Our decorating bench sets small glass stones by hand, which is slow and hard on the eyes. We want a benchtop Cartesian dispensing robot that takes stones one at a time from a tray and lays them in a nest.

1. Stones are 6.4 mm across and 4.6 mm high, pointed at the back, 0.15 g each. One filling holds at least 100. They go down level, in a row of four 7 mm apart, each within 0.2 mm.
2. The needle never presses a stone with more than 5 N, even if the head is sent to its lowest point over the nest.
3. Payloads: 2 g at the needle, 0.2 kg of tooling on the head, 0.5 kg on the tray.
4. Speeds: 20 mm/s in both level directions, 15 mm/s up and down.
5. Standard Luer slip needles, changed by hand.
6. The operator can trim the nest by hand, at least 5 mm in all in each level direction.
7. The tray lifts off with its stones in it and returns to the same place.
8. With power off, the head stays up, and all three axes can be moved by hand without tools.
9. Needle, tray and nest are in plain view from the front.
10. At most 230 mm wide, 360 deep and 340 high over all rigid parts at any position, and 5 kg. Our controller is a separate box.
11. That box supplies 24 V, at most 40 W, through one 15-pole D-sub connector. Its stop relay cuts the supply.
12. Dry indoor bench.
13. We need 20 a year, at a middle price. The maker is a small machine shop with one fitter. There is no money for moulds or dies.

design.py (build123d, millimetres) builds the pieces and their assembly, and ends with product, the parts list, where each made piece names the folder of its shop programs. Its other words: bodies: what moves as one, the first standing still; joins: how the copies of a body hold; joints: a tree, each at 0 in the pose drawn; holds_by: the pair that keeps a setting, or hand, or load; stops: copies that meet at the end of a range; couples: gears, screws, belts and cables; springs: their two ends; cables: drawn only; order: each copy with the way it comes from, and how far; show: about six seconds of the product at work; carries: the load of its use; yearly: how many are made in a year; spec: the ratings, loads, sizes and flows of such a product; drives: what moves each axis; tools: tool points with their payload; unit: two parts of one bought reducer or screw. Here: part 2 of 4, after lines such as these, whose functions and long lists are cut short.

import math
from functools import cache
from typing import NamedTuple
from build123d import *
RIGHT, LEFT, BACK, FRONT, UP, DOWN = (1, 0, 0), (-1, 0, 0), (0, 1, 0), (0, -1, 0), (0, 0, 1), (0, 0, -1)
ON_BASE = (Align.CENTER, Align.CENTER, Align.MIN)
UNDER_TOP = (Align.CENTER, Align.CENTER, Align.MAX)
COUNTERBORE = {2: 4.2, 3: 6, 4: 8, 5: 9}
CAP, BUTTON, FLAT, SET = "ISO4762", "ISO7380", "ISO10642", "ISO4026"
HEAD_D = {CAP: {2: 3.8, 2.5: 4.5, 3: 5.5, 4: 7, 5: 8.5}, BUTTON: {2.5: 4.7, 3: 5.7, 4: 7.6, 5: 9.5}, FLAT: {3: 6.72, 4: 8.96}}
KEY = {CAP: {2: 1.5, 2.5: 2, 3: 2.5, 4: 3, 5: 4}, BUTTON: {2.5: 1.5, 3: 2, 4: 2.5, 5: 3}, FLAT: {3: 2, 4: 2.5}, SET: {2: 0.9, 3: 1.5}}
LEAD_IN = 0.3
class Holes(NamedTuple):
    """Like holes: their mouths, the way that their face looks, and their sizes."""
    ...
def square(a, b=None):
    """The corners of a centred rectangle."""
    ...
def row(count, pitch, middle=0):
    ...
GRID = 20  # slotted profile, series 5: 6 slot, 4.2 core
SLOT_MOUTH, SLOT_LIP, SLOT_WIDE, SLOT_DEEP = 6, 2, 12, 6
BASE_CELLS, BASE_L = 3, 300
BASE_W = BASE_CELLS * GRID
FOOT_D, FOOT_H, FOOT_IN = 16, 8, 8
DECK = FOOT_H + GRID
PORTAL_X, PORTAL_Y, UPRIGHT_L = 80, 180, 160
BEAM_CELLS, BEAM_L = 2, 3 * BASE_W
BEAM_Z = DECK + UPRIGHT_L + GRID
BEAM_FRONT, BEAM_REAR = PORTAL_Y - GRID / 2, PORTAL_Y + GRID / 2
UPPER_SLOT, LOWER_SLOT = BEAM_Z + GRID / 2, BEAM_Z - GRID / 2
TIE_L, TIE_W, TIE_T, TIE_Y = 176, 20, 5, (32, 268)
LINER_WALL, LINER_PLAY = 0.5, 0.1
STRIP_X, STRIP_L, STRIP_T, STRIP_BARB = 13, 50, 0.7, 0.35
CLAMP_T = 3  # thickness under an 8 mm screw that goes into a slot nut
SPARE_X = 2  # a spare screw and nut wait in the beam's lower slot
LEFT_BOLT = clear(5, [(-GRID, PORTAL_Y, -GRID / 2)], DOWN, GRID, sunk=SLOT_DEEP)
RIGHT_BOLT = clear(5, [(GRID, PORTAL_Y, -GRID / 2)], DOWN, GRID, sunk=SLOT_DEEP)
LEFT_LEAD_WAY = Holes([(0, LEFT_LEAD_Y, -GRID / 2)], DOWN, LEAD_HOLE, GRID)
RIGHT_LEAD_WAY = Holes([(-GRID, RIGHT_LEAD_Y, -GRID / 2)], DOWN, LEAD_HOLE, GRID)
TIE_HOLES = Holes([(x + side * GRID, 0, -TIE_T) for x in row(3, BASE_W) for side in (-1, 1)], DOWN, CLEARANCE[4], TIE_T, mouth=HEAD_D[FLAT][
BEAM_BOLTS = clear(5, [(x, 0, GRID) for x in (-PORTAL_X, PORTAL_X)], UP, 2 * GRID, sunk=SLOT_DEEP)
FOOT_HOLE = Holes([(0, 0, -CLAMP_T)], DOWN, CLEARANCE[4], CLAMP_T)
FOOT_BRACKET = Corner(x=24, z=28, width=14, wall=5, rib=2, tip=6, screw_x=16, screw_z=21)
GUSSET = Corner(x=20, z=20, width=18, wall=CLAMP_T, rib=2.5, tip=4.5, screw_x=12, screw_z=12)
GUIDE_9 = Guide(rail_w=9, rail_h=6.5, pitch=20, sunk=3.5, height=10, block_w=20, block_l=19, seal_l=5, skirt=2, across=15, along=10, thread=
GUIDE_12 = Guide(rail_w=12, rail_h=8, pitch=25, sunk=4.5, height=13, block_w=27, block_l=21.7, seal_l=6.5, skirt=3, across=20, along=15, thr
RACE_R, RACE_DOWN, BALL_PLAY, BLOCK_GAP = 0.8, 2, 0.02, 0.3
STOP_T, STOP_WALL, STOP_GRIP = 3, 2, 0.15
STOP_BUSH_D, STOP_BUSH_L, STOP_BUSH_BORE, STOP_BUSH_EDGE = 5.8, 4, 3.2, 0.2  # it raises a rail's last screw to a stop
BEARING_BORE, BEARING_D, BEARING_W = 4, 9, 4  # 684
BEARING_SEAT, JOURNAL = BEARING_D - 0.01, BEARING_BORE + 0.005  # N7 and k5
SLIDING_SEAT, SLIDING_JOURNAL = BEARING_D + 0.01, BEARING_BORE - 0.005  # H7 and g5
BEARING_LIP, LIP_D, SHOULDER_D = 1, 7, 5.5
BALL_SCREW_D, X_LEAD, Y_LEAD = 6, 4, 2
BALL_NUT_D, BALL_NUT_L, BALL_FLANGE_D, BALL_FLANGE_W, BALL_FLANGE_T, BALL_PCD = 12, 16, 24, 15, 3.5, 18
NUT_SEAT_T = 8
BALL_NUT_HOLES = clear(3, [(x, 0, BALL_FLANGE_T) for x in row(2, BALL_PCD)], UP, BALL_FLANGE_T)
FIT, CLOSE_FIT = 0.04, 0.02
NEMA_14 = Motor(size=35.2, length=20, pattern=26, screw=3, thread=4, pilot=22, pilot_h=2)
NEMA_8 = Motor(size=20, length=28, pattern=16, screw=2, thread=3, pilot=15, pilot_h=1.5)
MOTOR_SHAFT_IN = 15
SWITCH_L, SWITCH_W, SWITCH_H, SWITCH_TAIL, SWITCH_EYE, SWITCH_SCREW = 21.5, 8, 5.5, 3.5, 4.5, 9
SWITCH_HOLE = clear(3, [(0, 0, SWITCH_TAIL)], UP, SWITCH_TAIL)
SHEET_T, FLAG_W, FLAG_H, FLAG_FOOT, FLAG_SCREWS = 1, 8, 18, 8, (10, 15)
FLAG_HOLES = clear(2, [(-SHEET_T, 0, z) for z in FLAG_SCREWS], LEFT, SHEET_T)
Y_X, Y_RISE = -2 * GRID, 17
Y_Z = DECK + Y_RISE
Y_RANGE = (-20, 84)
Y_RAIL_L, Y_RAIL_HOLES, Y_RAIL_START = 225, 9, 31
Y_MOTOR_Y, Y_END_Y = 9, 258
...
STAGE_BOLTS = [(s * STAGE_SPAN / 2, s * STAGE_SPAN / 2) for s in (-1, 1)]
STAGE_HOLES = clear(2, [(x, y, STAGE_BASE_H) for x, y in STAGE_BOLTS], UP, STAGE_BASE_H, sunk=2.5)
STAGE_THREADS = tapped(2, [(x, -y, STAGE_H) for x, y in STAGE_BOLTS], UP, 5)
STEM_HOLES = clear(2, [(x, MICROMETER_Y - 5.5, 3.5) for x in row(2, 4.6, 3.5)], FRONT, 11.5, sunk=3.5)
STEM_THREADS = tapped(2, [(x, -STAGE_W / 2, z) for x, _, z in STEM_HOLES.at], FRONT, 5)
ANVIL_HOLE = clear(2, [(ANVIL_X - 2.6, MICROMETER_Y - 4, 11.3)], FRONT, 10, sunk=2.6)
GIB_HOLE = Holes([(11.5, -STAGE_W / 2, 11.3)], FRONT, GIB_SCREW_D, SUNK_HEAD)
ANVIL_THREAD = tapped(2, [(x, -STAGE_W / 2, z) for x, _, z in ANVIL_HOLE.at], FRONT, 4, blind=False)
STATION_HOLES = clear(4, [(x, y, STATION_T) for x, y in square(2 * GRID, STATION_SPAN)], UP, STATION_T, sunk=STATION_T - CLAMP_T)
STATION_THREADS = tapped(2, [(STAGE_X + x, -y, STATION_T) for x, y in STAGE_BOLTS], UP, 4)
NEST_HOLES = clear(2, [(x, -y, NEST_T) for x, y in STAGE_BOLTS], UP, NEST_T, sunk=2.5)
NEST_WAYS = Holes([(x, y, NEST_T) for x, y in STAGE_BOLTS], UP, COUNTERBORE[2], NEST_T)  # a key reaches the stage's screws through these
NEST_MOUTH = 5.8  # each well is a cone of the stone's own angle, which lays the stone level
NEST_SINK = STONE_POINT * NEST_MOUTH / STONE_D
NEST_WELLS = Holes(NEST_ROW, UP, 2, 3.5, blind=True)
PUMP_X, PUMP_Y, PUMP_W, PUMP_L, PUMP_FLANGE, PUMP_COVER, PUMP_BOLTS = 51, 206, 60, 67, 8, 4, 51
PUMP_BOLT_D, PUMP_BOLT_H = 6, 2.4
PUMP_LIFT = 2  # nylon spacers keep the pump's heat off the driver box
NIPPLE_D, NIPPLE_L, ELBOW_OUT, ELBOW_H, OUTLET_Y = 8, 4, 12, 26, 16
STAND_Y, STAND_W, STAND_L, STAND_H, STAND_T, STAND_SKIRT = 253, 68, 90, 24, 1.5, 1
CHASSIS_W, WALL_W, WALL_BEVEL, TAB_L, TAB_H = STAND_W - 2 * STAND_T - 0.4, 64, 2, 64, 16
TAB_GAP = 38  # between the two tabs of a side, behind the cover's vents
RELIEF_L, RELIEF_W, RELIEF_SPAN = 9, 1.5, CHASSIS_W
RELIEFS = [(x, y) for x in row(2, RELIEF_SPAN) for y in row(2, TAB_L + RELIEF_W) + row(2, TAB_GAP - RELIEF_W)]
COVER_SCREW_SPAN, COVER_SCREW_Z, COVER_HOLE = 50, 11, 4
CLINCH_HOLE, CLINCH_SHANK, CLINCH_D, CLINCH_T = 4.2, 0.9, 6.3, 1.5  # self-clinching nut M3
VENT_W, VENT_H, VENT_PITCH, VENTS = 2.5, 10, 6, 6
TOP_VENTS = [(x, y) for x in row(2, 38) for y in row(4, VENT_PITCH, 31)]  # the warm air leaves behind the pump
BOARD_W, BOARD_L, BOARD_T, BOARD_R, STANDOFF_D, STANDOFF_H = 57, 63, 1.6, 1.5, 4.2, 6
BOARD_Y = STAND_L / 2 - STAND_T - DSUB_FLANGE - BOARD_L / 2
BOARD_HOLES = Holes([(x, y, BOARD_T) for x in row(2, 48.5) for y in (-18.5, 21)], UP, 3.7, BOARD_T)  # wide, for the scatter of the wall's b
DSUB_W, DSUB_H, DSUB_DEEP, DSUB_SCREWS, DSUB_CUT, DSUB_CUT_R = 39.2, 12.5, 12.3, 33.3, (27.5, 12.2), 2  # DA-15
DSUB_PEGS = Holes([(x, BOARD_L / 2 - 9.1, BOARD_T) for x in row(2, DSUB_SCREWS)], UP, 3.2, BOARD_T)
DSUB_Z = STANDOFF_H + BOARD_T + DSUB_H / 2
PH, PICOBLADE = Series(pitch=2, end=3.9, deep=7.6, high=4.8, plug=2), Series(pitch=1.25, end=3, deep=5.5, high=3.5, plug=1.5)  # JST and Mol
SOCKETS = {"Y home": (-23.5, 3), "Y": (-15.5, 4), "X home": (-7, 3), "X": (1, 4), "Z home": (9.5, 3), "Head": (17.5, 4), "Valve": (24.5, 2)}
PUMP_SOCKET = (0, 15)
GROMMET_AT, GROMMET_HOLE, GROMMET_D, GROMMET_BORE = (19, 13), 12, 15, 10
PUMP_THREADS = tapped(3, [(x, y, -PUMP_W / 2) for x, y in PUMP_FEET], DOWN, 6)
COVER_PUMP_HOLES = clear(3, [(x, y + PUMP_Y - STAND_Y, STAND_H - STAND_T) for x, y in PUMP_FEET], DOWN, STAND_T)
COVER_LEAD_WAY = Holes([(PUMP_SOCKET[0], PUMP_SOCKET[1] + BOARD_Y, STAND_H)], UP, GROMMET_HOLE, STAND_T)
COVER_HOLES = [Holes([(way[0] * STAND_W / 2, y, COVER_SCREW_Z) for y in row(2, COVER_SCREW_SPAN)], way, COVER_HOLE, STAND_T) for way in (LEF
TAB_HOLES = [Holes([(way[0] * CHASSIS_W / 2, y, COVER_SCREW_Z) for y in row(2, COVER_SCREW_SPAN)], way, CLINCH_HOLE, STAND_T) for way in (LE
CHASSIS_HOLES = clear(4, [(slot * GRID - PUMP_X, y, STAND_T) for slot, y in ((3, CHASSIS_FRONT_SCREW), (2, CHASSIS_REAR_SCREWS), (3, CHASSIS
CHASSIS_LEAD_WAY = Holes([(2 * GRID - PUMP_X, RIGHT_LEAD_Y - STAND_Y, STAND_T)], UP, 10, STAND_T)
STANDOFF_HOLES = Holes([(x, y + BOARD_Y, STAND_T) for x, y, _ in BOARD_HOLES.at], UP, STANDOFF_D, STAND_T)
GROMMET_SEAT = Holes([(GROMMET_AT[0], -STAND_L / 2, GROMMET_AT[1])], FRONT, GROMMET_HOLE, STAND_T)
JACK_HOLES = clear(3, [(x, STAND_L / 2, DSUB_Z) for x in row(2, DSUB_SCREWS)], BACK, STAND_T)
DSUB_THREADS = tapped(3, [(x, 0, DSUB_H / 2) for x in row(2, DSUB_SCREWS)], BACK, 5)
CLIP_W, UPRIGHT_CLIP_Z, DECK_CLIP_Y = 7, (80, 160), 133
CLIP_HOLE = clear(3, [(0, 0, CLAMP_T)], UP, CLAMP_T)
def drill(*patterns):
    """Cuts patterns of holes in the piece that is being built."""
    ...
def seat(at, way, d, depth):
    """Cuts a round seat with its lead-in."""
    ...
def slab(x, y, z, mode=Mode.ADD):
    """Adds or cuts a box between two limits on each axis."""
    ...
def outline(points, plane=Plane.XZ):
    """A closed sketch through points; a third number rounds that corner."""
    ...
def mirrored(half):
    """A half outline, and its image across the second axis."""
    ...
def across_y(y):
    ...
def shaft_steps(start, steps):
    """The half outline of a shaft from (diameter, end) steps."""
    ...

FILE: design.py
def make_stepper(motor, shaft):
    """A hybrid stepper: its face at z = 0, its shaft toward +z."""
    with BuildPart() as case:
        Box(motor.size, motor.size, motor.length, align=UNDER_TOP)
        chamfer(case.edges().filter_by(Axis.Z), 2)
        with BuildSketch(Plane.XY.offset(-8)):  # the stator stack, between the end bells
            with PolarLocations(motor.size / math.sqrt(2), 4, 45):
                Rectangle(6.5, 12)
        extrude(amount=15 - motor.length, mode=Mode.SUBTRACT)
        Cylinder((motor.pilot - FIT) / 2, motor.pilot_h, align=ON_BASE)
        drill(motor.holes, Holes([(0, 0, motor.pilot_h)], UP, shaft + FIT, motor.pilot_h + MOTOR_SHAFT_IN))
    return case.part


@cache
def make_home_switch():
    """Its screw stands at the origin, its sensing face looks up at -x."""
    nose = -SWITCH_SCREW - SWITCH_EYE
    with BuildPart() as switch:
        slab((nose, nose + SWITCH_L), row(2, SWITCH_W), (0, SWITCH_H))
        slab(row(2, 7), row(2, SWITCH_W), (SWITCH_TAIL, SWITCH_H), Mode.SUBTRACT)
        drill(SWITCH_HOLE)
    return switch.part


def make_home_flag():
    t = SHEET_T
    with BuildPart() as flag:
        extrude(outline([(-t, FLAG_H), (-t, 0, 2 * t), (FLAG_FOOT - t, 0), (FLAG_FOOT - t, t), (0, t, t), (0, FLAG_H)]), FLAG_W / 2, both=True)
        drill(FLAG_HOLES)
    return flag.part


# ================================================================ Y axis and tray
def make_y_motor_housing():
    with BuildPart() as housing:
        with BuildSketch(Plane.XZ):
            RectangleRounded(HOUSING_W, HOUSING_W, HOUSING_R)
        extrude(amount=HOUSING_L)
        with BuildSketch(across_y(-HOUSING_L)):
            Circle(BOSS_D / 2)
        extrude(amount=BOSS_L)
        chamfer(housing.edges().group_by(Axis.Y)[0], BOSS_CHAMFER)
        seat((0, 0, 0), BACK, CASE_ROOM_D, CASE_ROOM_L)
        slab((-HOUSING_W / 2, 0), (-Y_NOTCH_L, 0), row(2, Y_NOTCH_W), Mode.SUBTRACT)
        drill(HOUSING_SHAFT_WAY, HOUSING_HOLES)
    return housing.part


def make_y_motor_bracket():
    half, low = HOUSING_W / 2, -Y_RISE
    with BuildPart() as bracket:
        foot = [(Y_FOOT_W / 2, 0, Y_FOOT_R), (Y_FOOT_W / 2, Y_FOOT_L, Y_FOOT_R)]
        extrude(outline(mirrored(foot), Plane.XY.offset(low)), CLAMP_T, dir=UP)
        extrude(outline(mirrored([(half, low), (half, half, HOUSING_R)])), Y_WALL_T, dir=BACK)
        extrude(outline(mirrored(Y_RIB_HALF)), Y_FOOT_L, dir=BACK)
        slab(row(2, HOUSING_W), (Y_WALL_T, Y_POST_AT), (Y_RIB_LOW, half), Mode.SUBTRACT)
        seat((0, 0, 0), FRONT, Y_PILOT_D, Y_WALL_T)
        seat((0, Y_FOOT_L, 0), BACK, BEARING_SEAT, BEARING_W)
        drill(Y_POST_LIP, Y_WALL_HOLES, Y_FOOT_HOLES)
    return bracket.part


def make_y_motor():
    """The face of its flange at z = 0, its pilot toward +z."""
    with BuildPart() as case:
        with BuildSketch():
            RectangleRounded(HOUSING_W, HOUSING_W, HOUSING_R)
        extrude(amount=-Y_FLANGE_T)
        Cylinder(Y_CASE_D / 2, Y_MOTOR_L, align=UNDER_TOP)
        Cylinder((Y_PILOT_D - FIT) / 2, Y_PILOT_H, align=ON_BASE)
        Hole((Y_SHAFT_D + CLOSE_FIT) / 2)
        drill(Y_FLANGE_HOLES)
    return case.part


def shaft_flat(start, end):
    """Cuts the flat for a set screw."""
    slab((-ON_FLAT, -Y_SHAFT_D), row(2, Y_SHAFT_D), (start, end), Mode.SUBTRACT)


def make_y_motor_shaft():
    """One end takes the coupling, the other the knob."""
    tail, nose = KNOB_AT - KNOB_BORE_L + 0.5, COUPLING_AT - COUPLING_GAP / 2
    with BuildPart() as shaft:
        revolve(shaft_steps(tail, [(Y_SHAFT_D - CLOSE_FIT, nose)]), Axis.Z)
        chamfer(shaft.edges().filter_by(GeomType.CIRCLE), LEAD_IN)
        shaft_flat(tail, KNOB_AT)
        shaft_flat(nose - COUPLING_HUB, nose)
    return shaft.part


def make_y_coupling():
    with BuildPart() as coupling:
        revolve(shaft_steps(-COUPLING_L / 2, [(COUPLING_D, -COUPLING_GAP / 2), (COUPLING_D - SEAM, COUPLING_GAP / 2), (COUPLING_D, COUPLING_L / 2)]), Axis.Z)
        for way in (UP, DOWN):
            seat((0, 0, way[2] * COUPLING_L / 2), way, Y_SHAFT_D, COUPLING_L / 2)
        drill(COUPLING_SETS)
    return coupling.part


def make_y_screw():
    end, tip = Y_END_Y - Y_MOTOR_Y, COUPLING_AT + COUPLING_GAP / 2
    steps = [(Y_SHAFT_D - CLOSE_FIT, LOCK_THREAD[0]), (BEARING_BORE, Y_BEARING_AT), (SLIDING_JOURNAL, Y_FOOT_L)]
    steps += [(SHOULDER_D, Y_FOOT_L + 2), (BALL_SCREW_D, end - 2), (SHOULDER_D, end), (JOURNAL, end + BEARING_W + 0.5)]
    with BuildPart() as screw:
        revolve(shaft_steps(tip, steps), Axis.Z)
        chamfer(screw.edges().group_by(Axis.Z)[0] + screw.edges().group_by(Axis.Z)[-1], LEAD_IN)
        shaft_flat(tip, tip + COUPLING_HUB)
    return screw.part


def make_lock_nut():
    with BuildPart() as nut:
        revolve(shaft_steps(0, [(SHOULDER_D, LOCK_NOSE), (LOCK_NUT_D, LOCK_NOSE + LOCK_NUT_L)]), Axis.Z)
        Box(LOCK_NUT_D - 1, 2 * LOCK_NUT_D, 2 * LOCK_NUT_D, mode=Mode.INTERSECT)
        Hole(BEARING_BORE / 2)
    return nut.part


def make_knob():
    with BuildPart() as knob:
        Cylinder(KNOB_D / 2, KNOB_L, align=ON_BASE)
        fillet(knob.edges().group_by(Axis.Z)[-1], KNOB_EDGE)
        chamfer(knob.edges().group_by(Axis.Z)[0], LEAD_IN)
        drill(KNOB_HOLE, KNOB_SET)
    return knob.part


def y_end_post(height):
    with BuildSketch(Plane.XZ) as post:
        Circle(Y_END_W / 2)
        Rectangle(Y_END_W, height, align=(Align.CENTER, Align.MAX))
    return post.sketch


def make_y_end_block():
    half, low = Y_END_W / 2, -Y_RISE
    with BuildPart() as block:
        extrude(y_end_post(Y_RISE), Y_END_T, dir=BACK)
        slab((-half, half), (0, Y_END_T + Y_END_FOOT), (low, low + CLAMP_T))
        slab(row(2, TONGUE_W), (0, Y_END_T), (low - TONGUE_H, low))
        seat((0, 0, 0), FRONT, SLIDING_SEAT, Y_END_SEAT_L)
        drill(Y_END_LIP, Y_END_HOLE)
    return block.part


def make_y_nut_bracket():
    with BuildPart() as bracket:
        extrude(outline(mirrored(Y_NUT_HALF)), NUT_SEAT_T / 2, both=True)
        slab(row(2, RAIL_WAY_W), row(2, NUT_SEAT_T), (SADDLE_LOW - EAR_T, RAIL_WAY_TOP), Mode.SUBTRACT)
        seat((0, NUT_SEAT_T / 2, 0), BACK, BALL_NUT_D, NUT_SEAT_T)
        drill(Y_NUT_THREADS, EAR_THREADS)
    return bracket.part


def make_saddle():
    with BuildPart() as saddle:
        with BuildSketch(Plane.XY.offset(SADDLE_LOW)):
            RectangleRounded(SADDLE_W, SADDLE_L, SADDLE_R)
            RectangleRounded(WINDOW_W, WINDOW_L, WINDOW_R, mode=Mode.SUBTRACT)
        extrude(amount=SADDLE_T)
        slab(row(2, CHANNEL_W), row(2, SADDLE_L), (SADDLE_LOW, CHANNEL_TOP), Mode.SUBTRACT)
        drill(SADDLE_BLOCK_HOLES, SADDLE_EAR_HOLES, SADDLE_TRAY_THREADS, SADDLE_PIN_HOLES, SADDLE_FLAG_THREADS)
    return saddle.part


def make_tray_body():
    with BuildPart() as tray:
        with BuildSketch():
            RectangleRounded(TRAY_W, TRAY_L, TRAY_R)
        extrude(amount=TRAY_T)
        drill(TRAY_WELLS, TRAY_SHEET_THREADS, TRAY_BOLT_HOLES, TRAY_PIN_HOLES)
    return tray.part


def make_tray_sheet():
    with BuildPart() as sheet:
        with BuildSketch():
            RectangleRounded(TRAY_W, TRAY_L, TRAY_R)
        extrude(amount=SHEET_T)
        drill(SHEET_WELLS, SHEET_NOTCHES, SHEET_HOLES)
    return sheet.part


@cache
def make_stone():
    """A pointed-back glass stone; its origin is the middle of the well that it sits in."""
    girdle = STONE_POINT - STONE_SINK
    levels = [(0.2, 0.2 * STONE_POINT / STONE_D - STONE_SINK), (STONE_D, girdle), (STONE_D, girdle + STONE_GIRDLE), (STONE_TABLE, girdle + STONE_GIRDLE + STONE_CROWN)]
    with BuildPart() as stone:
        for d, z in levels:
            with BuildSketch(Plane.XY.offset(z)):
                RegularPolygon(d / 2, STONE_FACETS)
        loft(ruled=True)
    return stone.part


# ================================================================ X axis
def x_motor_wall(low):
    half = X_WALL_HALF
    return outline([(low, -half), (half, -half, X_CORNER_R), (half, half, X_CORNER_R), (low, half)], Plane.YZ)


def make_x_motor_bracket():
    """A tongue under its wall finds the beam's lower slot."""
    half, low = X_WALL_HALF, -X_SCREW_OUT
    with BuildPart() as bracket:
        extrude(x_motor_wall(low), X_WALL_T, dir=RIGHT)
        slab((0, X_FOOT_L), (low, low + CLAMP_T), (-half, X_FOOT_TOP))
        slab((0, X_WALL_T), (low - TONGUE_H, low), row(2, TONGUE_W, X_FOOT_Z))
        seat((0, 0, 0), LEFT, NEMA_14.pilot, X_WALL_T)
        slab((0, X_WALL_T), (0, half), row(2, SCREW_GATE), Mode.SUBTRACT)
        drill(X_WALL_HOLES, X_FOOT_HOLES)
    return bracket.part


def make_x_screw():
    end = X_END_X - X_MOTOR_X
    steps = [(BALL_SCREW_D, end - 2), (SHOULDER_D, end), (JOURNAL, end + BEARING_W + 0.5)]
    with BuildPart() as screw:
        revolve(shaft_steps(-MOTOR_SHAFT_IN, steps), Axis.Z)
        chamfer(screw.edges().group_by(Axis.Z)[-1], LEAD_IN)
    return screw.part


def make_x_end_block():
    with BuildPart() as block:
        extrude(outline(mirrored(X_END_HALF), Plane((0, 0, 0), x_dir=UP, z_dir=LEFT)), X_END_T, dir=RIGHT)
        seat((0, 0, 0), LEFT, SLIDING_SEAT, FAR_SEAT_L)
        drill(X_END_LIP, X_END_HOLES, TAIL_THREAD)
    return block.part


def make_x_nut_arm():
    with BuildPart() as arm:
        extrude(outline(ARM_OUTLINE, Plane.YZ), NUT_SEAT_T, dir=LEFT)
        extrude(outline(ARM_PAD, Plane.YZ), COLUMN_W, dir=LEFT)
        seat((0, 0, 0), RIGHT, X_NUT_ROOM, NUT_SEAT_T)
        slab((-NUT_SEAT_T, 0), row(2, SCREW_GATE), (ARM_LEG_LOW, 0), Mode.SUBTRACT)
        drill(ARM_NUT_THREADS, ARM_FLAG_THREADS, ARM_PAD_THREADS, ARM_CLIP_THREAD)
    return arm.part


# ================================================================ Z axis and head
def make_column():
    with BuildPart() as column:
        with BuildSketch(across_y(COLUMN_BACK)):
            with Locations((0, (COLUMN_LOW + COLUMN_TOP) / 2)):
                RectangleRounded(COLUMN_W, COLUMN_TOP - COLUMN_LOW, 1)
        extrude(amount=COLUMN_BACK + LEDGE_OUT)
        slab(row(2, COLUMN_W), (COLUMN_T, COLUMN_BACK), (COLUMN_LOW, COLUMN_STEP_Z), Mode.SUBTRACT)
        slab(row(2, COLUMN_W), (-LEDGE_OUT, 0), (COLUMN_LOW + LEDGE_T, COLUMN_TOP), Mode.SUBTRACT)
        drill(COLUMN_RAIL_THREADS, COLUMN_BLOCK_HOLES, COLUMN_ARM_HOLES, COLUMN_TOP_THREADS, COLUMN_SIDE_THREADS)
    return column.part


def make_z_motor_plate():
    with BuildPart() as plate:
        with BuildSketch():
            with Locations((0, Z_PLATE_L / 2 - Z_PLATE_FRONT)):
                RectangleRounded(Z_PLATE_W, Z_PLATE_L, Z_PLATE_R)
        extrude(amount=Z_PLATE_T)
        seat((0, 0, Z_PLATE_T), UP, NEMA_8.pilot, Z_PLATE_T)
        drill(Z_PLATE_MOTOR_HOLES, Z_PLATE_HOLES, Z_PLATE_LEAD_WAY)
    return plate.part


def make_z_screw():
    with BuildPart() as screw:
        revolve(shaft_steps(-MOTOR_SHAFT_IN, [(Z_SCREW_D, Z_SCREW_L)]), Axis.Z)
        chamfer(screw.edges().group_by(Axis.Z)[-1], 0.6)
    return screw.part


def make_z_nut():
    with BuildPart() as nut:
        with BuildSketch():
            SlotOverall(Z_FLANGE_L, Z_NUT_D)
        extrude(amount=Z_FLANGE_T)
        Cylinder(Z_NUT_D / 2 - 0.2, Z_NUT_L, align=ON_BASE)
        Hole(Z_SCREW_D / 2 + BALL_PLAY)
        drill(Z_NUT_HOLES)
    return nut.part

def make_z_carriage():
    half = PLATE_W / 2
    plan = [(CARRIAGE_LEFT, CARRIAGE_FRONT), (CARRIAGE_EAR, CARRIAGE_FRONT), (CARRIAGE_EAR, CARRIAGE_FRONT + CARRIAGE_EAR_T)]
    plan += [(half, CARRIAGE_FRONT + CARRIAGE_EAR_T), (half, CARRIAGE_REAR), (CARRIAGE_LEFT, CARRIAGE_REAR)]
    with BuildPart() as carriage:
        extrude(outline(plan, Plane.XY.offset(CARRIAGE_LOW)), CARRIAGE_TOP - CARRIAGE_LOW, dir=UP)
        extrude(outline(CARRIAGE_PLATE, across_y(CARRIAGE_REAR)), PLATE_T, dir=FRONT)
        slab(row(2, HOLDER_W), (CARRIAGE_FRONT, HOLDER_REAR), (CARRIAGE_LOW, CARRIAGE_TOP), Mode.SUBTRACT)
        drill(CARRIAGE_BLOCK_HOLES, CARRIAGE_HOLDER_HOLES, CARRIAGE_VALVE_THREADS, CARRIAGE_SCREW_WAY)
        drill(CARRIAGE_NUT_THREADS, CARRIAGE_GRIP_THREAD, CARRIAGE_POST_THREAD, CARRIAGE_FLAG_THREADS)
    return carriage.part


def make_needle_holder():
    with BuildPart() as holder:
        slab(row(2, HOLDER_W - FIT), (-HOLDER_D / 2, HOLDER_REAR), row(2, HOLDER_H))
        chamfer(holder.edges().filter_by(Axis.Z), HOLDER_CHAMFER)
        drill(HOLDER_BORE, HOLDER_THREADS)
        for way in (UP, DOWN):
            seat((0, 0, way[2] * HOLDER_H / 2), way, BUSH_D, BUSH_L)
    return holder.part


def make_spindle_bush():
    with BuildPart() as bush:
        Cylinder(BUSH_FLANGE_D / 2, BUSH_FLANGE_T, align=ON_BASE)
        Cylinder(BUSH_SEAT / 2, BUSH_L, align=UNDER_TOP)
        chamfer(bush.edges().group_by(Axis.Z)[0] + bush.edges().group_by(Axis.Z)[-1], LEAD_IN)
        drill(Holes([(0, 0, -BUSH_L)], DOWN, BUSH_POCKET_D, BUSH_POCKET_L))
        for z, way in ((BUSH_FLANGE_T, UP), (BUSH_POCKET_L - BUSH_L, DOWN)):
            seat((0, 0, z), way, BUSH_BORE, BUSH_FLANGE_T)
    return bush.part


def make_spindle():
    r, bore, tip, ridge = SPINDLE_D / 2, SPINDLE_BORE / 2, SPINDLE_LOW - LUER_L, SPINDLE_TOP + BARB_L / 2
    luer = [(bore, tip), (LUER_D / 2, tip), ((LUER_D + LUER_TAPER * LUER_L) / 2, SPINDLE_LOW), (r - LEAD_IN, SPINDLE_LOW), (r, SPINDLE_LOW + LEAD_IN)]
    barb = [(r, SPINDLE_TOP - LEAD_IN), (r - LEAD_IN, SPINDLE_TOP), (BARB_NECK / 2, SPINDLE_TOP), (BARB_NECK / 2, ridge), (BARB_D / 2, ridge)]
    barb += [(BARB_D / 2, ridge + BARB_RIDGE), (BARB_TIP / 2, SPINDLE_TOP + BARB_L), (bore, SPINDLE_TOP + BARB_L)]
    flank, root = E_CLIP_TOP - E_CLIP_T - E_CLIP_PLAY, E_CLIP_GROOVE / 2
    groove = [(r, flank), (root, flank), (root, E_CLIP_TOP), (r, E_CLIP_TOP)]
    with BuildPart() as spindle:
        revolve(outline(luer + groove + barb), Axis.Z)
    return spindle.part


def make_e_clip():
    with BuildPart() as clip:
        Cylinder(E_CLIP_D / 2, E_CLIP_T, align=ON_BASE)
        Hole(E_CLIP_GROOVE / 2)
        slab((0, E_CLIP_D), row(2, E_CLIP_GAP), (0, E_CLIP_T), Mode.SUBTRACT)
    return clip.part


def make_float_spring():
    with BuildPart() as spring:
        Cylinder(FLOAT_SPRING_D / 2, FLOAT_SPRING_L, align=ON_BASE)
        Hole(FLOAT_SPRING_D / 2 - FLOAT_SPRING_WIRE)
    return spring.part


def make_needle_hub():
    """Its origin is the mouth of its Luer socket."""
    mouth, deep, r = (LUER_D + LUER_TAPER * (LUER_L - HUB_GAP) - LUER_GRIP) / 2, LUER_L, HUB_D / 2
    outside = [(r, 0), (r, -1), (r - 0.3, -1), (r - 0.6, -10), (1.8, -12.5), (1.4, -HUB_L)]
    inside = [(CANNULA_D / 2, -HUB_L), (CANNULA_D / 2, -deep - 3), (mouth - deep * LUER_TAPER / 2, -deep), (mouth, 0)]
    with BuildPart() as hub:
        revolve(outline(outside + inside), Axis.Z)
        with Locations((0, 0, -11)), PolarLocations(1.5, 4):  # grip ribs
            Box(1.2, 0.6, 5, align=UNDER_TOP)
    return hub.part


def make_cannula():
    with BuildPart() as cannula:
        with BuildSketch(Plane.XY.offset(-HUB_L - CANNULA_L)):
            Circle(CANNULA_D / 2)
            Circle(CANNULA_BORE / 2, mode=Mode.SUBTRACT)
        extrude(amount=CANNULA_L + CANNULA_IN)
    return cannula.part


def make_valve():
    with BuildPart() as valve:
        slab(row(2, VALVE_W), (-VALVE_D, 0), row(2, VALVE_H))
        fillet(valve.edges().filter_by(Axis.Z), 0.6)
        slab((-VALVE_W / 2, 1.5 - VALVE_W / 2), (-VALVE_D, 1.5 - VALVE_D), (4, 10), Mode.SUBTRACT)  # the manual override's slot
        with BuildSketch(Plane((0, -VALVE_D / 2, VALVE_SEAM_Z))):  # the seam under its port cap
            Rectangle(VALVE_W + 2, VALVE_D + 2)
            RectangleRounded(VALVE_W - SEAM, VALVE_D - SEAM, SEAM, mode=Mode.SUBTRACT)
        extrude(amount=SEAM, mode=Mode.SUBTRACT)
        with Locations(*[(x, y, VALVE_H / 2) for x, y in VALVE_PORTS]):
            Cylinder(PORT_D / 2, PORT_H, align=ON_BASE)
        drill(VALVE_HOLES, Holes([(x, y, VALVE_H / 2 + PORT_H) for x, y in VALVE_PORTS], UP, TUBE_D + 0.1, PORT_H))
    return valve.part


def make_grip():
    with BuildPart() as grip:
        Cylinder(GRIP_D / 2, GRIP_L, align=ON_BASE)
        chamfer(grip.edges().filter_by(GeomType.CIRCLE), GRIP_EDGE)
        Hole(GRIP_BORE / 2)
    return grip.part


def make_spring_post():
    neck_end = POST_HEX + POST_NECK_L
    with BuildPart() as post:
        revolve(shaft_steps(-POST_STUD, [(3, 0), (POST_NECK_D + 1, POST_HEX), (POST_NECK_D, neck_end), (POST_D, neck_end + POST_HEAD)]), Axis.Z)
        chamfer(post.edges().group_by(Axis.Z)[0] + post.edges().group_by(Axis.Z)[-1], LEAD_IN)
        with BuildSketch():
            RegularPolygon(POST_D / 2, 6, major_radius=False)
        extrude(amount=POST_HEX)
    return post.part


def make_spring():
    with BuildPart() as spring:
        Cylinder(SPRING_D / 2, SPRING_L, align=ON_BASE)
        Hole(SPRING_D / 2 - SPRING_WIRE)
    return spring.part


def make_z_flag():
    blade = Z_FLAG_L - Z_BLADE_W
    upper = [(0, Z_FLAG_W / 2, 1), (blade, Z_FLAG_W / 2, 1), (blade, Z_BLADE_H / 2, 1), (Z_FLAG_L, Z_BLADE_H / 2, 1)]
    with BuildPart() as flag:
        extrude(outline(upper + [(y, -z, r) for y, z, r in reversed(upper)], Plane.YZ), SHEET_T, dir=LEFT)
        drill(Z_FLAG_HOLES)
    return flag.part


# ================================================================ work station
def make_station_plate():
    with BuildPart() as plate:
        with BuildSketch():
            RectangleRounded(STATION_W, STATION_L, STATION_R)
        extrude(amount=STATION_T)
        drill(STATION_HOLES, STATION_THREADS)
    return plate.part


def dovetail(play):
    half = [(DOVETAIL_ROOT / 2 + play, STAGE_BASE_H), (DOVETAIL_TOP / 2 + play, STAGE_BASE_H + DOVETAIL_H + play)]
    return outline(mirrored(half), Plane.YZ)


@cache
def make_stage_base():
    with BuildPart() as base:
        Box(STAGE_W, STAGE_W, STAGE_BASE_H, align=ON_BASE)
        extrude(dovetail(0), STAGE_W / 2, both=True)
        drill(STAGE_HOLES, STEM_THREADS)
    return base.part


@cache
def make_stage_table():
    with BuildPart() as table:
        slab(row(2, STAGE_W), row(2, STAGE_W), (STAGE_BASE_H + STAGE_GAP, STAGE_H))
        extrude(dovetail(FIT), STAGE_W / 2, both=True, mode=Mode.SUBTRACT)
        with BuildSketch():  # a driver reaches the base's screws through these
            with Locations(*[(x - STAGE_SET / 2, y) for x, y in STAGE_BOLTS]):
                SlotCenterToCenter(STAGE_SET, COUNTERBORE[2])
        extrude(amount=STAGE_H, mode=Mode.SUBTRACT)
        drill(STAGE_THREADS, ANVIL_THREAD, GIB_HOLE)
    return table.part


def on_micrometer(x):
    return Plane((x, MICROMETER_Y, MICROMETER_Z), z_dir=RIGHT)


@cache
def make_micrometer_stem():
    side = -STAGE_W / 2
    with BuildPart() as stem:
        slab((-1, 8), (MICROMETER_Y - 5.5, side), (0.5, STAGE_H - 1))
        slab((-1, 8), (side - STAGE_GAP, side), (STAGE_BASE_H, STAGE_H), Mode.SUBTRACT)
        with Locations(on_micrometer(8)):
            Cylinder(SLEEVE_D / 2, 14, align=ON_BASE)
            Hole(MICROMETER_SPINDLE / 2 + BALL_PLAY)
        drill(STEM_HOLES)
    return stem.part


@cache
def make_thimble():
    """The micrometer's spindle and thimble, from the tip along z."""
    spindle, sleeve = MICROMETER_SPINDLE / 2, SLEEVE_D / 2 + 0.1
    points = [(0, 0), (spindle, 0), (spindle, 31), (sleeve, 31), (sleeve, 19), (sleeve + 0.2, 19), (THIMBLE_D / 2, 22), (THIMBLE_D / 2, 29)]
    points += [(KNURL_D / 2, 30), (KNURL_D / 2, 38), (2.5, 38), (2.5, 41), (0, 41)]
    with BuildPart() as thimble:
        revolve(outline(points), Axis.Z)
        with Locations((0, 0, 30.5)), PolarLocations(KNURL_D / 2, 24):  # knurl
            Box(0.5, 0.5, 8, rotation=(0, 0, 45), align=ON_BASE, mode=Mode.SUBTRACT)
    return thimble.part


@cache
def make_anvil():
    side = -STAGE_W / 2
    with BuildPart() as anvil:
        slab((ANVIL_X - 8, ANVIL_X), (MICROMETER_Y - 4, side), (4, STAGE_H - 1))
        slab((ANVIL_X - 8, ANVIL_X), (side - STAGE_GAP, side), (0, STAGE_BASE_H + STAGE_GAP), Mode.SUBTRACT)
        with Locations(on_micrometer(ANVIL_X - 8)):  # the return spring's guide
            Cylinder(1.5, 13, align=UNDER_TOP)
        drill(ANVIL_HOLE)
    return anvil.part


def make_nest():
    with BuildPart() as nest:
        with BuildSketch():
            RectangleRounded(NEST_W, NEST_L, NEST_R)
        extrude(amount=NEST_T)
        with Locations(*NEST_ROW):
            Cone(0, NEST_MOUTH / 2, NEST_SINK, align=UNDER_TOP, mode=Mode.SUBTRACT)
        drill(NEST_HOLES, NEST_WAYS, NEST_WELLS)
    return nest.part


# ================================================================ pump, stand and board
def make_pump_body():
    """Its origin is the middle of the front flange."""
    half = PUMP_W / 2
    with BuildPart() as pump:
        with BuildSketch(Plane.XZ):
            RectangleRounded(PUMP_W, PUMP_W, 2)
        extrude(amount=-PUMP_L)
        for y in (PUMP_FLANGE, PUMP_L - 14):  # the joints of its three castings
            with BuildSketch(across_y(y)):
                Rectangle(PUMP_W + 2, PUMP_W + 2)
                RectangleRounded(PUMP_W - 1.6, PUMP_W - 1.6, 2, mode=Mode.SUBTRACT)
            extrude(amount=1, mode=Mode.SUBTRACT)
        with Locations(*[(x, PUMP_L - 7, half - 0.5) for x in row(7, 4, 4)]):  # cooling ribs
            Box(2, 12, 3, align=ON_BASE)
        with Locations(*[(x, 30, half) for x in row(6, 9)]):
            Box(3, 36, 1.5, mode=Mode.SUBTRACT)
        drill(PUMP_THREADS, Holes([(x, 0, z) for x, z in square(PUMP_BOLTS)], FRONT, PUMP_BOLT_D + 1, 2))
    return pump.part


def make_pump_cover():
    with BuildPart() as cover:
        Cylinder(PUMP_W / 2 - 0.3, PUMP_COVER, align=ON_BASE)
        fillet(cover.edges().group_by(Axis.Z)[-1], 1.5)
    return cover.part


@cache
def make_pump_nipple():
    with BuildPart() as nipple:
        with BuildSketch():
            RegularPolygon(NIPPLE_D / 2, 6, major_radius=False)
        extrude(amount=NIPPLE_L)
        Cylinder(2.5, ELBOW_OUT - PUMP_COVER + 1, align=ON_BASE)
        Hole(1.25)
    return nipple.part


def make_elbow():
    """The push-in union that stands on the pump's inlet; its origin is on the inlet's axis."""
    with BuildPart() as elbow:
        revolve(shaft_steps(2.2, [(4, 5), (7.5, 12), (9.5, ELBOW_H - 3), (7, ELBOW_H - 1.5), (9.5, ELBOW_H)]), Axis.Z)
        with Locations(Plane((0, 0, 0), z_dir=FRONT)):
            Cylinder(2.5, 8, mode=Mode.SUBTRACT)
        drill(Holes([(0, 0, ELBOW_H)], UP, TUBE_D + 0.1, 10))
    return elbow.part


def channel(width, height, plane):
    """A U of bent sheet that stands on its web."""
    t, half = STAND_T, width / 2
    outside, inside = [(half, height), (half, 0, 2 * t)], [(half - t, height), (half - t, t, t)]
    return outline(mirrored(outside) + mirrored(inside)[::-1], plane)


def make_chassis():
    top, zone = STAND_H - STAND_T, CHASSIS_W / 2 - 2 * STAND_T
    with BuildPart() as chassis:
        extrude(channel(STAND_L, top, Plane.YZ), WALL_W / 2, both=True)
        chamfer(chassis.edges().filter_by(Axis.Y).group_by(Axis.Z)[-1], WALL_BEVEL)
        for side in (-1, 1):
            slab((side * zone, side * WALL_W), row(2, TAB_L), (0, STAND_T), Mode.SUBTRACT)
        for way in (FRONT, BACK):
            extrude(channel(CHASSIS_W, TAB_H, across_y(way[1] * TAB_GAP / 2)), (TAB_L - TAB_GAP) / 2, dir=way)
        with BuildSketch():  # bend reliefs
            with Locations(*RELIEFS):
                SlotOverall(RELIEF_L, RELIEF_W)
        extrude(amount=STAND_T, mode=Mode.SUBTRACT)
        with BuildSketch(across_y(STAND_L / 2)):
            with Locations((0, DSUB_Z)):
                RectangleRounded(*DSUB_CUT, DSUB_CUT_R)
        extrude(amount=STAND_T, mode=Mode.SUBTRACT)
        drill(CHASSIS_HOLES, CHASSIS_LEAD_WAY, STANDOFF_HOLES, GROMMET_SEAT, JACK_HOLES, *TAB_HOLES)
    return chassis.part


def make_cover():
    with BuildPart() as cover:
        extrude(channel(STAND_W, STAND_H - STAND_SKIRT, Plane((0, 0, STAND_H), x_dir=RIGHT, z_dir=BACK)), STAND_L / 2, both=True)
        with BuildSketch(Plane.YZ):
            with Locations(*[(y, COVER_SCREW_Z) for y in row(VENTS, VENT_PITCH)]):
                SlotOverall(VENT_H, VENT_W, rotation=90)
        extrude(amount=STAND_W, both=True, mode=Mode.SUBTRACT)
        with BuildSketch(Plane.XY.offset(STAND_H)):
            with Locations(*TOP_VENTS):
                SlotOverall(VENT_H, VENT_W)
        extrude(amount=-STAND_T, mode=Mode.SUBTRACT)
        drill(COVER_PUMP_HOLES, COVER_LEAD_WAY, *COVER_HOLES)
    return cover.part


def make_driver_board():
    with BuildPart() as board:
        with BuildSketch():
            RectangleRounded(BOARD_W, BOARD_L, BOARD_R)
        extrude(amount=BOARD_T)
        drill(BOARD_HOLES, DSUB_PEGS)
    return board.part


def make_standoff():
    with BuildPart() as standoff:
        Cylinder(STANDOFF_D / 2, STANDOFF_H, align=ON_BASE)
        Hole(1.5)
    return standoff.part


def make_clinch_nut():
    with BuildPart() as nut:
        revolve(shaft_steps(-CLINCH_SHANK, [(CLINCH_HOLE, 0), (CLINCH_D, CLINCH_T)]), Axis.Z)
        Hole(1.5)
    return nut.part


def make_dsub():
    """Its origin lies on the board, in the face of its flange."""
    with BuildPart() as plug:
        slab(row(2, DSUB_W), (-3, 0), (0, DSUB_H))
        slab(row(2, DSUB_W), (-DSUB_DEEP, 0), (0, 2.5))
        slab(row(2, 25), (-DSUB_DEEP, 0), (0, DSUB_H - 2))
        for x, _, _ in DSUB_THREADS.at:
            slab(row(2, 5.8, x), (-7, 0), (0, DSUB_H - 2))
        for grow, mode in ((0, Mode.ADD), (-0.5, Mode.SUBTRACT)):
            shell = [(11.6 + grow, DSUB_H / 2 - 4.6 - grow, 2 + grow), (13.2 + grow, DSUB_H / 2 + 4.6 + grow, 2 + grow)]
            extrude(outline(mirrored(shell)), 6, dir=BACK, mode=mode)
        with BuildSketch(Plane.XZ):
            with Locations(*[(x, DSUB_H / 2 + z) for count, z in ((8, 1.42), (7, -1.42)) for x in row(count, 2.77)]):
                Circle(0.5)
        extrude(amount=-5)
        drill(DSUB_THREADS)
    return plug.part


def make_jack_screw():
    with BuildPart() as jack:
        with BuildSketch():
            RegularPolygon(2.5, 6, major_radius=False)
        extrude(amount=4.5)
        Cylinder(1.5, 5, align=UNDER_TOP)
        drill(Holes([(0, 0, 4.5)], UP, 2.8, 3.5))
    return jack.part


@cache
def make_socket(series, poles):
    """A keyed header with its plug, which comes in from -y."""
    width = series.pitch * (poles - 1) + series.end
    with BuildPart() as socket:
        slab(row(2, width), (0, series.deep), (0, series.high))
        slab(row(2, width - 1), (-series.plug, 0), (0.3, series.high - 0.3))
        slab(row(2, width - series.end), (0, 3), (series.high - 0.5, series.high), Mode.SUBTRACT)
    return socket.part


def make_grommet():
    bore, groove, rim = GROMMET_BORE / 2, GROMMET_HOLE / 2, GROMMET_D / 2
    points = [(bore, 1), (rim, 1, 0.6), (rim, 0), (groove, 0), (groove, -STAND_T), (rim, -STAND_T), (rim, -STAND_T - 1, 0.6), (bore, -STAND_T - 1)]
    with BuildPart() as grommet:
        revolve(outline(points), Axis.Z)
    return grommet.part


def make_liner(d, length):
    """A PVC sleeve that lines a cable's hole from its mouth inward."""
    with BuildPart() as liner:
        Cylinder(d / 2, length, align=UNDER_TOP)
        chamfer(liner.edges().group_by(Axis.Z)[0], 0.2)
        Hole(d / 2 - LINER_WALL)
    return liner.part


@cache
def make_cable_clip(size):
    with BuildPart() as clip:
        with BuildSketch(Plane.XZ):
            with Locations((size.reach, size.d / 2)):
                Circle(size.d / 2)
            with Locations((-3.5, 0)):
                Rectangle(size.reach + 3.5, CLAMP_T, align=Align.MIN)
            with Locations((size.reach, size.d / 2)):
                Circle(size.bore / 2, mode=Mode.SUBTRACT)
        extrude(amount=CLIP_W / 2, both=True)
        drill(CLIP_HOLE)
    return clip.part


def make_spacer():
    with BuildPart() as spacer:
        with BuildSketch():
            RegularPolygon(2.75, 6, major_radius=False)
        extrude(amount=SPACER_L)
        Cylinder(1.5, SPACER_STUD, align=UNDER_TOP)
        drill(SPACER_THREAD)
    return spacer.part


# ================================================================ fasteners
@cache
def make_screw(standard, m, length):
    r, tip, key = m / 2, 0.12 * m, KEY[standard][m]
    shank = [(0, -length), (r - tip, -length), (r, tip - length)]
    if standard == SET:
        head, top = [(r, 0)], 0
    elif standard == FLAT:
        rim = HEAD_D[FLAT][m] / 2
        head, top = [(r, r - rim), (rim, 0)], 0
    elif standard == CAP:
        rim = HEAD_D[CAP][m] / 2
        head, top = [(r, 0), (rim, 0), (rim, 0.9 * m), (rim - 0.1 * m, m)], m
    else:
        rim, top = HEAD_D[BUTTON][m] / 2, 0.55 * m
        head = [(r, 0), (rim, 0), (rim, 0.15 * top), (0.8 * rim, 0.7 * top, 0.5 * m), (0.5 * rim, top)]
    with BuildPart() as screw:
        revolve(outline(shank + head + [(0, top)]), Axis.Z)
        with BuildSketch(Plane.XY.offset(top)):
            RegularPolygon(key / 2, 6, major_radius=False)
        extrude(amount=-(0.55 if standard == CAP else 0.35) * m, mode=Mode.SUBTRACT)
    return screw.part


@cache
def make_screw_head(d, height):
    """The cross-recessed head of a screw that comes fitted in a bought unit."""
    with BuildPart() as head:
        Cylinder(d / 2, height, align=ON_BASE)
        fillet(head.edges().group_by(Axis.Z)[-1], 0.4 * height)
        with Locations((0, 0, height)), PolarLocations(0, 2, angular_range=180):
            Box(0.55 * d, 0.15 * d, 0.6 * height, align=UNDER_TOP, mode=Mode.SUBTRACT)
    return head.part


def make_washer(thickness):
    with BuildPart() as washer:
        Cylinder(WASHER_D / 2, thickness, align=ON_BASE)
        Hole(WASHER_BORE / 2)
    return washer.part


def make_pin():
    with BuildPart() as pin:
        Cylinder(PIN_D / 2, PIN_L, align=ON_BASE)
        chamfer(pin.edges().filter_by(GeomType.CIRCLE), LEAD_IN)
    return pin.part


def make_grip_nut():
    with BuildPart() as nut:
        with BuildSketch():
            RegularPolygon(3.5, 6, major_radius=False)
            Circle(GRIP_SCREW / 2, mode=Mode.SUBTRACT)
        extrude(amount=GRIP_NUT_T)
    return nut.part


# ================================================================ places
def facing(at, way, along=None):
    """The place whose z looks that way, and whose x runs along."""
    return Plane(at, x_dir=along, z_dir=way).location


def point(place, at=(0, 0, 0)):
    return (place * Pos(at)).position


def direction(place, way):
    return point(place, way) - point(place)


def heads(holes, *places):
    """Where the screws of these holes bear."""
    return [place * facing(Vector(at) - Vector(holes.way) * holes.sunk, holes.way) for place in places for at in holes.at]


def floors(holes, *places):
    """The bottoms of these holes."""
    return [head * Pos(0, 0, -holes.depth) for head in heads(holes, *places)]


def behind(holes, along, *places, short=0):
    """Where the slot nuts under these holes lie."""
    spots = [(place, Vector(at) - Vector(holes.way) * (holes.depth - short)) for place in places for at in holes.at]
    return [facing(point(place, at), direction(place, holes.way), along) for place, at in spots]


LEFT_BASE, MIDDLE_BASE, RIGHT_BASE = (Pos(x, 0, DECK - GRID / 2) for x in row(3, BASE_W))
CAPS = [facing((x, y, DECK - GRID / 2), way, RIGHT) for y, way in ((0, FRONT), (BASE_L, BACK)) for x in row(3, BASE_W)]
FEET = [Pos(x, y, FOOT_H) for y in (FOOT_IN, BASE_L - FOOT_IN) for x in (-PORTAL_X, PORTAL_X)]
TIES = [Pos(0, y, FOOT_H) for y in TIE_Y]
UPRIGHTS = [Pos(x, PORTAL_Y, DECK) for x in (-PORTAL_X, PORTAL_X)]
BEAM = Pos(0, PORTAL_Y, BEAM_Z)
FOOT_BRACKETS = [facing((x, BEAM_FRONT, DECK), UP, FRONT) for x in (-PORTAL_X, PORTAL_X)]
GUSSETS = [facing((side * (PORTAL_X - GRID / 2), PORTAL_Y, DECK + UPRIGHT_L), DOWN, (-side, 0, 0)) for side in (-1, 1)]
SPARE = facing((SPARE_X, BEAM_FRONT, LOWER_SLOT), FRONT, RIGHT)
SLOT_COVERS = [facing((STRIP_X, BEAM_REAR, z), BACK, RIGHT) for z in (LOWER_SLOT, UPPER_SLOT)]
AS_STOP = facing((0, 0, 0), RIGHT, BACK)  # turns a rail stop across its rail

Y_RAIL = facing((Y_X, Y_RAIL_START + Y_RAIL_L / 2, DECK), UP, BACK)
Y_BLOCKS = [facing((Y_X, y, DECK), UP, BACK) for y in row(2, Y_BLOCK_SPAN, SADDLE_Y)]
*Y_RAIL_SCREWS, Y_STOP_BUSH = heads(GUIDE_12.rail_holes(Y_RAIL_HOLES), Y_RAIL)
Y_STOPS = [Y_RAIL * Pos(x, 0, 0) * AS_STOP for x in (-Y_RAIL_L / 2, row(Y_RAIL_HOLES, GUIDE_12.pitch)[-1] - STOP_BUSH_D / 2 - STOP_T)]
Y_MOTOR, Y_END, SADDLE = Pos(Y_X, Y_MOTOR_Y, Y_Z), Pos(Y_X, Y_END_Y, Y_Z), Pos(Y_X, SADDLE_Y, Y_Z)
Y_SHAFT = Y_MOTOR * facing((0, 0, 0), BACK, RIGHT)
Y_BEARINGS = [Y_SHAFT * Pos(0, 0, z) for z in (Y_BEARING_AT, Y_END_Y - Y_MOTOR_Y)]
Y_COUPLING = Y_SHAFT * Pos(0, 0, COUPLING_AT)
Y_NUT = SADDLE * facing((0, NUT_SEAT_T / 2, 0), BACK, RIGHT)
KNOB = Y_MOTOR * facing((0, KNOB_AT, 0), FRONT, LEFT)
KNOB_SET_L = 8
TRAY = Pos(TRAY_X, TRAY_Y, Y_Z + SADDLE_TOP)
TRAY_SHEET = TRAY * Pos(0, 0, TRAY_T)
SHEET_WASHERS = heads(SHEET_HOLES, TRAY_SHEET)
Y_FLAG = SADDLE * Pos(-SADDLE_W / 2, Y_FLAG_Y, Y_FLAG_Z)
Y_SWITCH = facing((Y_X - GRID, SADDLE_Y + Y_FLAG_Y + Y_RANGE[0] - SWITCH_SCREW, DECK), UP, FRONT)

X_RAIL = facing(((X_RAIL_L - BEAM_L) / 2, BEAM_FRONT, UPPER_SLOT), FRONT, RIGHT)
X_BLOCK = facing((NEEDLE_X, BEAM_FRONT, UPPER_SLOT), FRONT, RIGHT)
X_STOPS = [X_RAIL * Pos(x, 0, 0) * AS_STOP for x in (-X_RAIL_L / 2, X_RAIL_L / 2 - STOP_T)]
X_MOTOR_BRACKET, X_END, X_ARM = (Pos(x, X_SCREW_Y, BEAM_Z) for x in (X_MOTOR_X, X_END_X, NEEDLE_X + X_NUT_X))
X_MOTOR, X_BEARING, X_NUT = (place * facing((0, 0, 0), RIGHT, BACK) for place in (X_MOTOR_BRACKET, X_END, X_ARM))
X_FLAG = X_ARM * facing((0, X_FLAG_Y, X_FLAG_Z), BACK, LEFT)
X_SWITCH = facing((X_MOTOR_X + X_WALL_T + 1.5 + SWITCH_EYE + SWITCH_SCREW, BEAM_REAR, UPPER_SLOT), BACK, RIGHT)

COLUMN, HEAD = Pos(NEEDLE_X, COLUMN_Y, UPPER_SLOT), Pos(NEEDLE_X, NEEDLE_Y, HEAD_Z)
Z_RAIL = COLUMN * facing((0, 0, 0), FRONT, UP)

*Z_RAIL_SCREWS, Z_STOP_BUSH = heads(GUIDE_9.rail_holes(Z_RAIL_HOLES), Z_RAIL)
Z_BLOCK = facing((NEEDLE_X, COLUMN_Y, HEAD_Z + Z_BLOCK_Z), FRONT, UP)
Z_STOP = Z_RAIL * Pos(COLUMN_LOW + LEDGE_T, 0, 0) * AS_STOP
Z_PLATE = Pos(NEEDLE_X + Z_SCREW_X, NEEDLE_Y + Z_SCREW_Y, UPPER_SLOT + COLUMN_TOP)
Z_MOTOR = Z_PLATE * facing((0, 0, Z_PLATE_T), DOWN, RIGHT)
Z_NUT = HEAD * Pos(Z_SCREW_X, Z_SCREW_Y, CARRIAGE_TOP)
Z_SWITCH = COLUMN * facing(COLUMN_SIDE_THREADS.at[0], LEFT, UP)
Z_FLAG = HEAD * Pos(CARRIAGE_LEFT, Z_FLAG_Y, Z_FLAG_Z)
BUSHES = [HEAD * facing((0, 0, way[2] * HOLDER_H / 2), way) for way in (UP, DOWN)]
NEEDLE = HEAD * Pos(0, 0, SPINDLE_LOW - HUB_GAP)
VALVE = HEAD * Pos(VALVE_X, CARRIAGE_FRONT, 0)
GRIP_NUT = HEAD * facing(CARRIAGE_GRIP_THREAD.at[0], RIGHT, UP)
POSTS = [COLUMN * facing(COLUMN_SIDE_THREADS.at[1], LEFT), HEAD * facing(CARRIAGE_POST_THREAD.at[0], LEFT)]
SPRING_TOP, SPRING_FOOT = (point(post, (0, 0, POST_HEX + POST_NECK_L / 2)) for post in POSTS)
SPRING_WAY = (SPRING_TOP - SPRING_FOOT).normalized()
HOOK = POST_NECK_D / 2 + 0.3
SPRING_L = round((SPRING_TOP - SPRING_FOOT).length - 2 * HOOK, 1)
SPRING = facing(SPRING_FOOT + SPRING_WAY * HOOK, SPRING_WAY)

STATION = Pos(STATION_X, STATION_Y, DECK)
STAGES = [STATION * facing((STAGE_X, 0, STATION_T), UP, FRONT), STATION * Pos(STAGE_X, 0, STATION_T + STAGE_H)]
STAGE_TABLES = [STAGES[0], STAGES[1] * Pos(STAGE_SET, 0, 0)]
THIMBLES = [table * on_micrometer(ANVIL_X).location for table in STAGE_TABLES]
NEST = STAGE_TABLES[1] * Pos(0, 0, STAGE_H)

STAND = Pos(PUMP_X, STAND_Y, DECK)
PUMP = Pos(PUMP_X, PUMP_Y, DECK + STAND_H + PUMP_LIFT + PUMP_W / 2)
BOARD = STAND * Pos(0, BOARD_Y, STANDOFF_H)
BOARD_SOCKETS = {name: BOARD * Pos(x, -BOARD_L / 2, BOARD_T) for name, (x, _) in SOCKETS.items()}
BOARD_PUMP_SOCKET = BOARD * facing((PUMP_SOCKET[0], PUMP_SOCKET[1] - PH.high / 2, BOARD_T + PH.deep), BACK, RIGHT)
ELBOW = PUMP * Pos(0, -ELBOW_OUT + 1.5, 0)
CLINCH_NUTS = [STAND * facing(Vector(at) - Vector(holes.way) * STAND_T, -Vector(holes.way)) for holes in TAB_HOLES for at in holes.at]
UPRIGHT_CLIPS, ARM_CLIP = [facing((PORTAL_X, BEAM_REAR, z), BACK, LEFT) for z in UPRIGHT_CLIP_Z], X_ARM * facing(ARM_CLIP_THREAD.at[0], UP, LEFT)
SPACER = X_END * facing(TAIL_THREAD.at[0], LEFT, BACK)
DECK_CLIPS, TUBE_CLIP = [facing((x, DECK_CLIP_Y, FOOT_H), DOWN, BACK) for x in (-GRID, GRID)], SPACER * Pos(0, 0, SPACER_L)
LINERS = {name: (round(hole.d - LINER_PLAY, 1), length) for name, hole, length in (
    ("Base liner", LEFT_LEAD_WAY, GRID - 2 * SLOT_DEEP), ("Z liner", Z_PLATE_LEAD_WAY, Z_PLATE_T))}
BASE_LINERS = [mouth * Pos(0, 0, -SLOT_DEEP) for mouth in heads(LEFT_LEAD_WAY, LEFT_BASE) + heads(RIGHT_LEAD_WAY, RIGHT_BASE)]

# name: standard, thread, length, the body that it moves with, and its places
# Every screw of the three axes and of the chassis goes in with medium threadlocker; the grip screw is of class 12.9.
SCREWS = {
    "Tie screw": (FLAT, 4, 10, "frame", heads(TIE_HOLES, *TIES)),
    "Foot screw": (BUTTON, 4, 8, "frame", heads(FOOT_HOLE, *FEET)),
    "Upright bolt": (CAP, 5, 25, "frame", heads(LEFT_BOLT, LEFT_BASE) + heads(RIGHT_BOLT, RIGHT_BASE)),
    "Beam bolt": (CAP, 5, 45, "frame", heads(BEAM_BOLTS, BEAM)),
    "Bracket screw": (CAP, 4, 10, "frame", [at for holes in FOOT_BRACKET.holes for at in heads(holes, *FOOT_BRACKETS)]),
    "Gusset screw": (CAP, 4, 8, "frame", [at for holes in GUSSET.holes for at in heads(holes, *GUSSETS)]),
    "Spare screw": (BUTTON, 4, 5, "frame", [SPARE]),
    "Y rail screw": (CAP, 3, 8, "frame", Y_RAIL_SCREWS),
    "Y stop screw": (CAP, 3, 8 + STOP_BUSH_L, "frame", [Y_STOP_BUSH * Pos(0, 0, STOP_BUSH_L)]),
    "Y motor screw": (BUTTON, HOUSING_SCREW, 10, "frame", heads(Y_WALL_HOLES, Y_MOTOR)),
    "Y mount screw": (CAP, 4, 8, "frame", heads(Y_FOOT_HOLES, Y_MOTOR) + heads(Y_END_HOLE, Y_END)),
    "Knob set screw": (SET, 3, KNOB_SET_L, "y screw", [KNOB * facing((ON_FLAT + KNOB_SET_L, 0, KNOB_SET.at[0][2]), RIGHT)]),
    "Coupling set screw": (SET, COUPLING_SCREW, COUPLING_SET_L, "y screw", [Y_COUPLING * facing((-ON_FLAT - COUPLING_SET_L, 0, z), LEFT) for _, _, z in COUPLING_SETS.at]),
    "Y nut screw": (BUTTON, 3, 10, "table", heads(BALL_NUT_HOLES, Y_NUT)),
    "Saddle screw": (CAP, 3, 10, "table", heads(SADDLE_BLOCK_HOLES, SADDLE)),
    "Nut bracket screw": (CAP, 3, 12, "table", heads(SADDLE_EAR_HOLES, SADDLE)),
    "Y flag screw": (CAP, 2, 4, "table", heads(FLAG_HOLES, Y_FLAG)),
    "Tray screw": (CAP, 3, 6, "table", heads(TRAY_BOLT_HOLES, TRAY)),
    "Sheet screw": (CAP, 3, 8, "table", [washer * Pos(0, 0, WASHER_T) for washer in SHEET_WASHERS]),
    "Switch screw": (BUTTON, 3, 8, "frame", heads(SWITCH_HOLE, Y_SWITCH, X_SWITCH)),
    "X rail screw": (CAP, 3, 8, "frame", heads(GUIDE_9.rail_holes(X_RAIL_HOLES), X_RAIL)),
    "X mount screw": (BUTTON, 4, 8, "frame", heads(X_FOOT_HOLES, X_MOTOR_BRACKET)),
    "X motor screw": (BUTTON, 3, 8, "frame", heads(X_WALL_HOLES, X_MOTOR_BRACKET)),
    "X end screw": (CAP, 4, 35, "frame", heads(X_END_HOLES, X_END)),
    "X nut screw": (BUTTON, X_NUT_SCREW, 10, "carriage", heads(BALL_NUT_HOLES, X_NUT)),
    "X flag screw": (CAP, 2, 4, "carriage", heads(FLAG_HOLES, X_FLAG)),
    "Column screw": (CAP, 3, 5, "carriage", heads(COLUMN_BLOCK_HOLES, COLUMN)),
    "Arm screw": (CAP, 3, 10, "carriage", heads(COLUMN_ARM_HOLES, COLUMN)),
    "Z rail screw": (CAP, 3, 8, "carriage", Z_RAIL_SCREWS),
    "Z stop screw": (CAP, 3, 8 + STOP_BUSH_L, "carriage", [Z_STOP_BUSH * Pos(0, 0, STOP_BUSH_L)]),
    "Z plate screw": (CAP, 3, 10, "carriage", heads(Z_PLATE_HOLES, Z_PLATE)),
    "Z motor screw": (CAP, NEMA_8.screw, 6, "carriage", heads(Z_PLATE_MOTOR_HOLES, Z_PLATE)),
    "Z switch screw": (BUTTON, 3, 8, "carriage", heads(SWITCH_HOLE, Z_SWITCH)),
    "Arm clip screw": (BUTTON, 3, 8, "carriage", heads(CLIP_HOLE, ARM_CLIP)),
    "Carriage screw": (FLAT, 3, 6, "head", heads(CARRIAGE_BLOCK_HOLES, HEAD)),
    "Holder screw": (CAP, 3, 10, "head", heads(CARRIAGE_HOLDER_HOLES, HEAD)),
    "Z nut screw": (CAP, Z_NUT_SCREW, 8, "head", heads(Z_NUT_HOLES, Z_NUT)),
    "Z flag screw": (CAP, 2, 4, "head", heads(Z_FLAG_HOLES, Z_FLAG)),
    "Valve screw": (CAP, 2, 16, "head", heads(VALVE_HOLES, VALVE)),
    "Grip screw": (CAP, GRIP_SCREW, 30, "head", [GRIP_NUT * Pos(0, 0, GRIP_NUT_T + GRIP_L)]),
    "Station screw": (CAP, 4, 8, "frame", heads(STATION_HOLES, STATION)),
    "Lower stage screw": (CAP, 2, 8, "frame", heads(STAGE_HOLES, STAGES[0])),
    "Upper stage screw": (CAP, 2, 8, "lower stage", heads(STAGE_HOLES, STAGES[1])),
    "Lower stem screw": (CAP, 2, 12, "frame", heads(STEM_HOLES, STAGES[0])),
    "Upper stem screw": (CAP, 2, 12, "lower stage", heads(STEM_HOLES, STAGES[1])),
    "Lower anvil screw": (CAP, 2, 10, "lower stage", heads(ANVIL_HOLE, STAGE_TABLES[0])),
    "Upper anvil screw": (CAP, 2, 10, "upper stage", heads(ANVIL_HOLE, STAGE_TABLES[1])),
    "Nest screw": (CAP, 2, 10, "upper stage", heads(NEST_HOLES, NEST)),
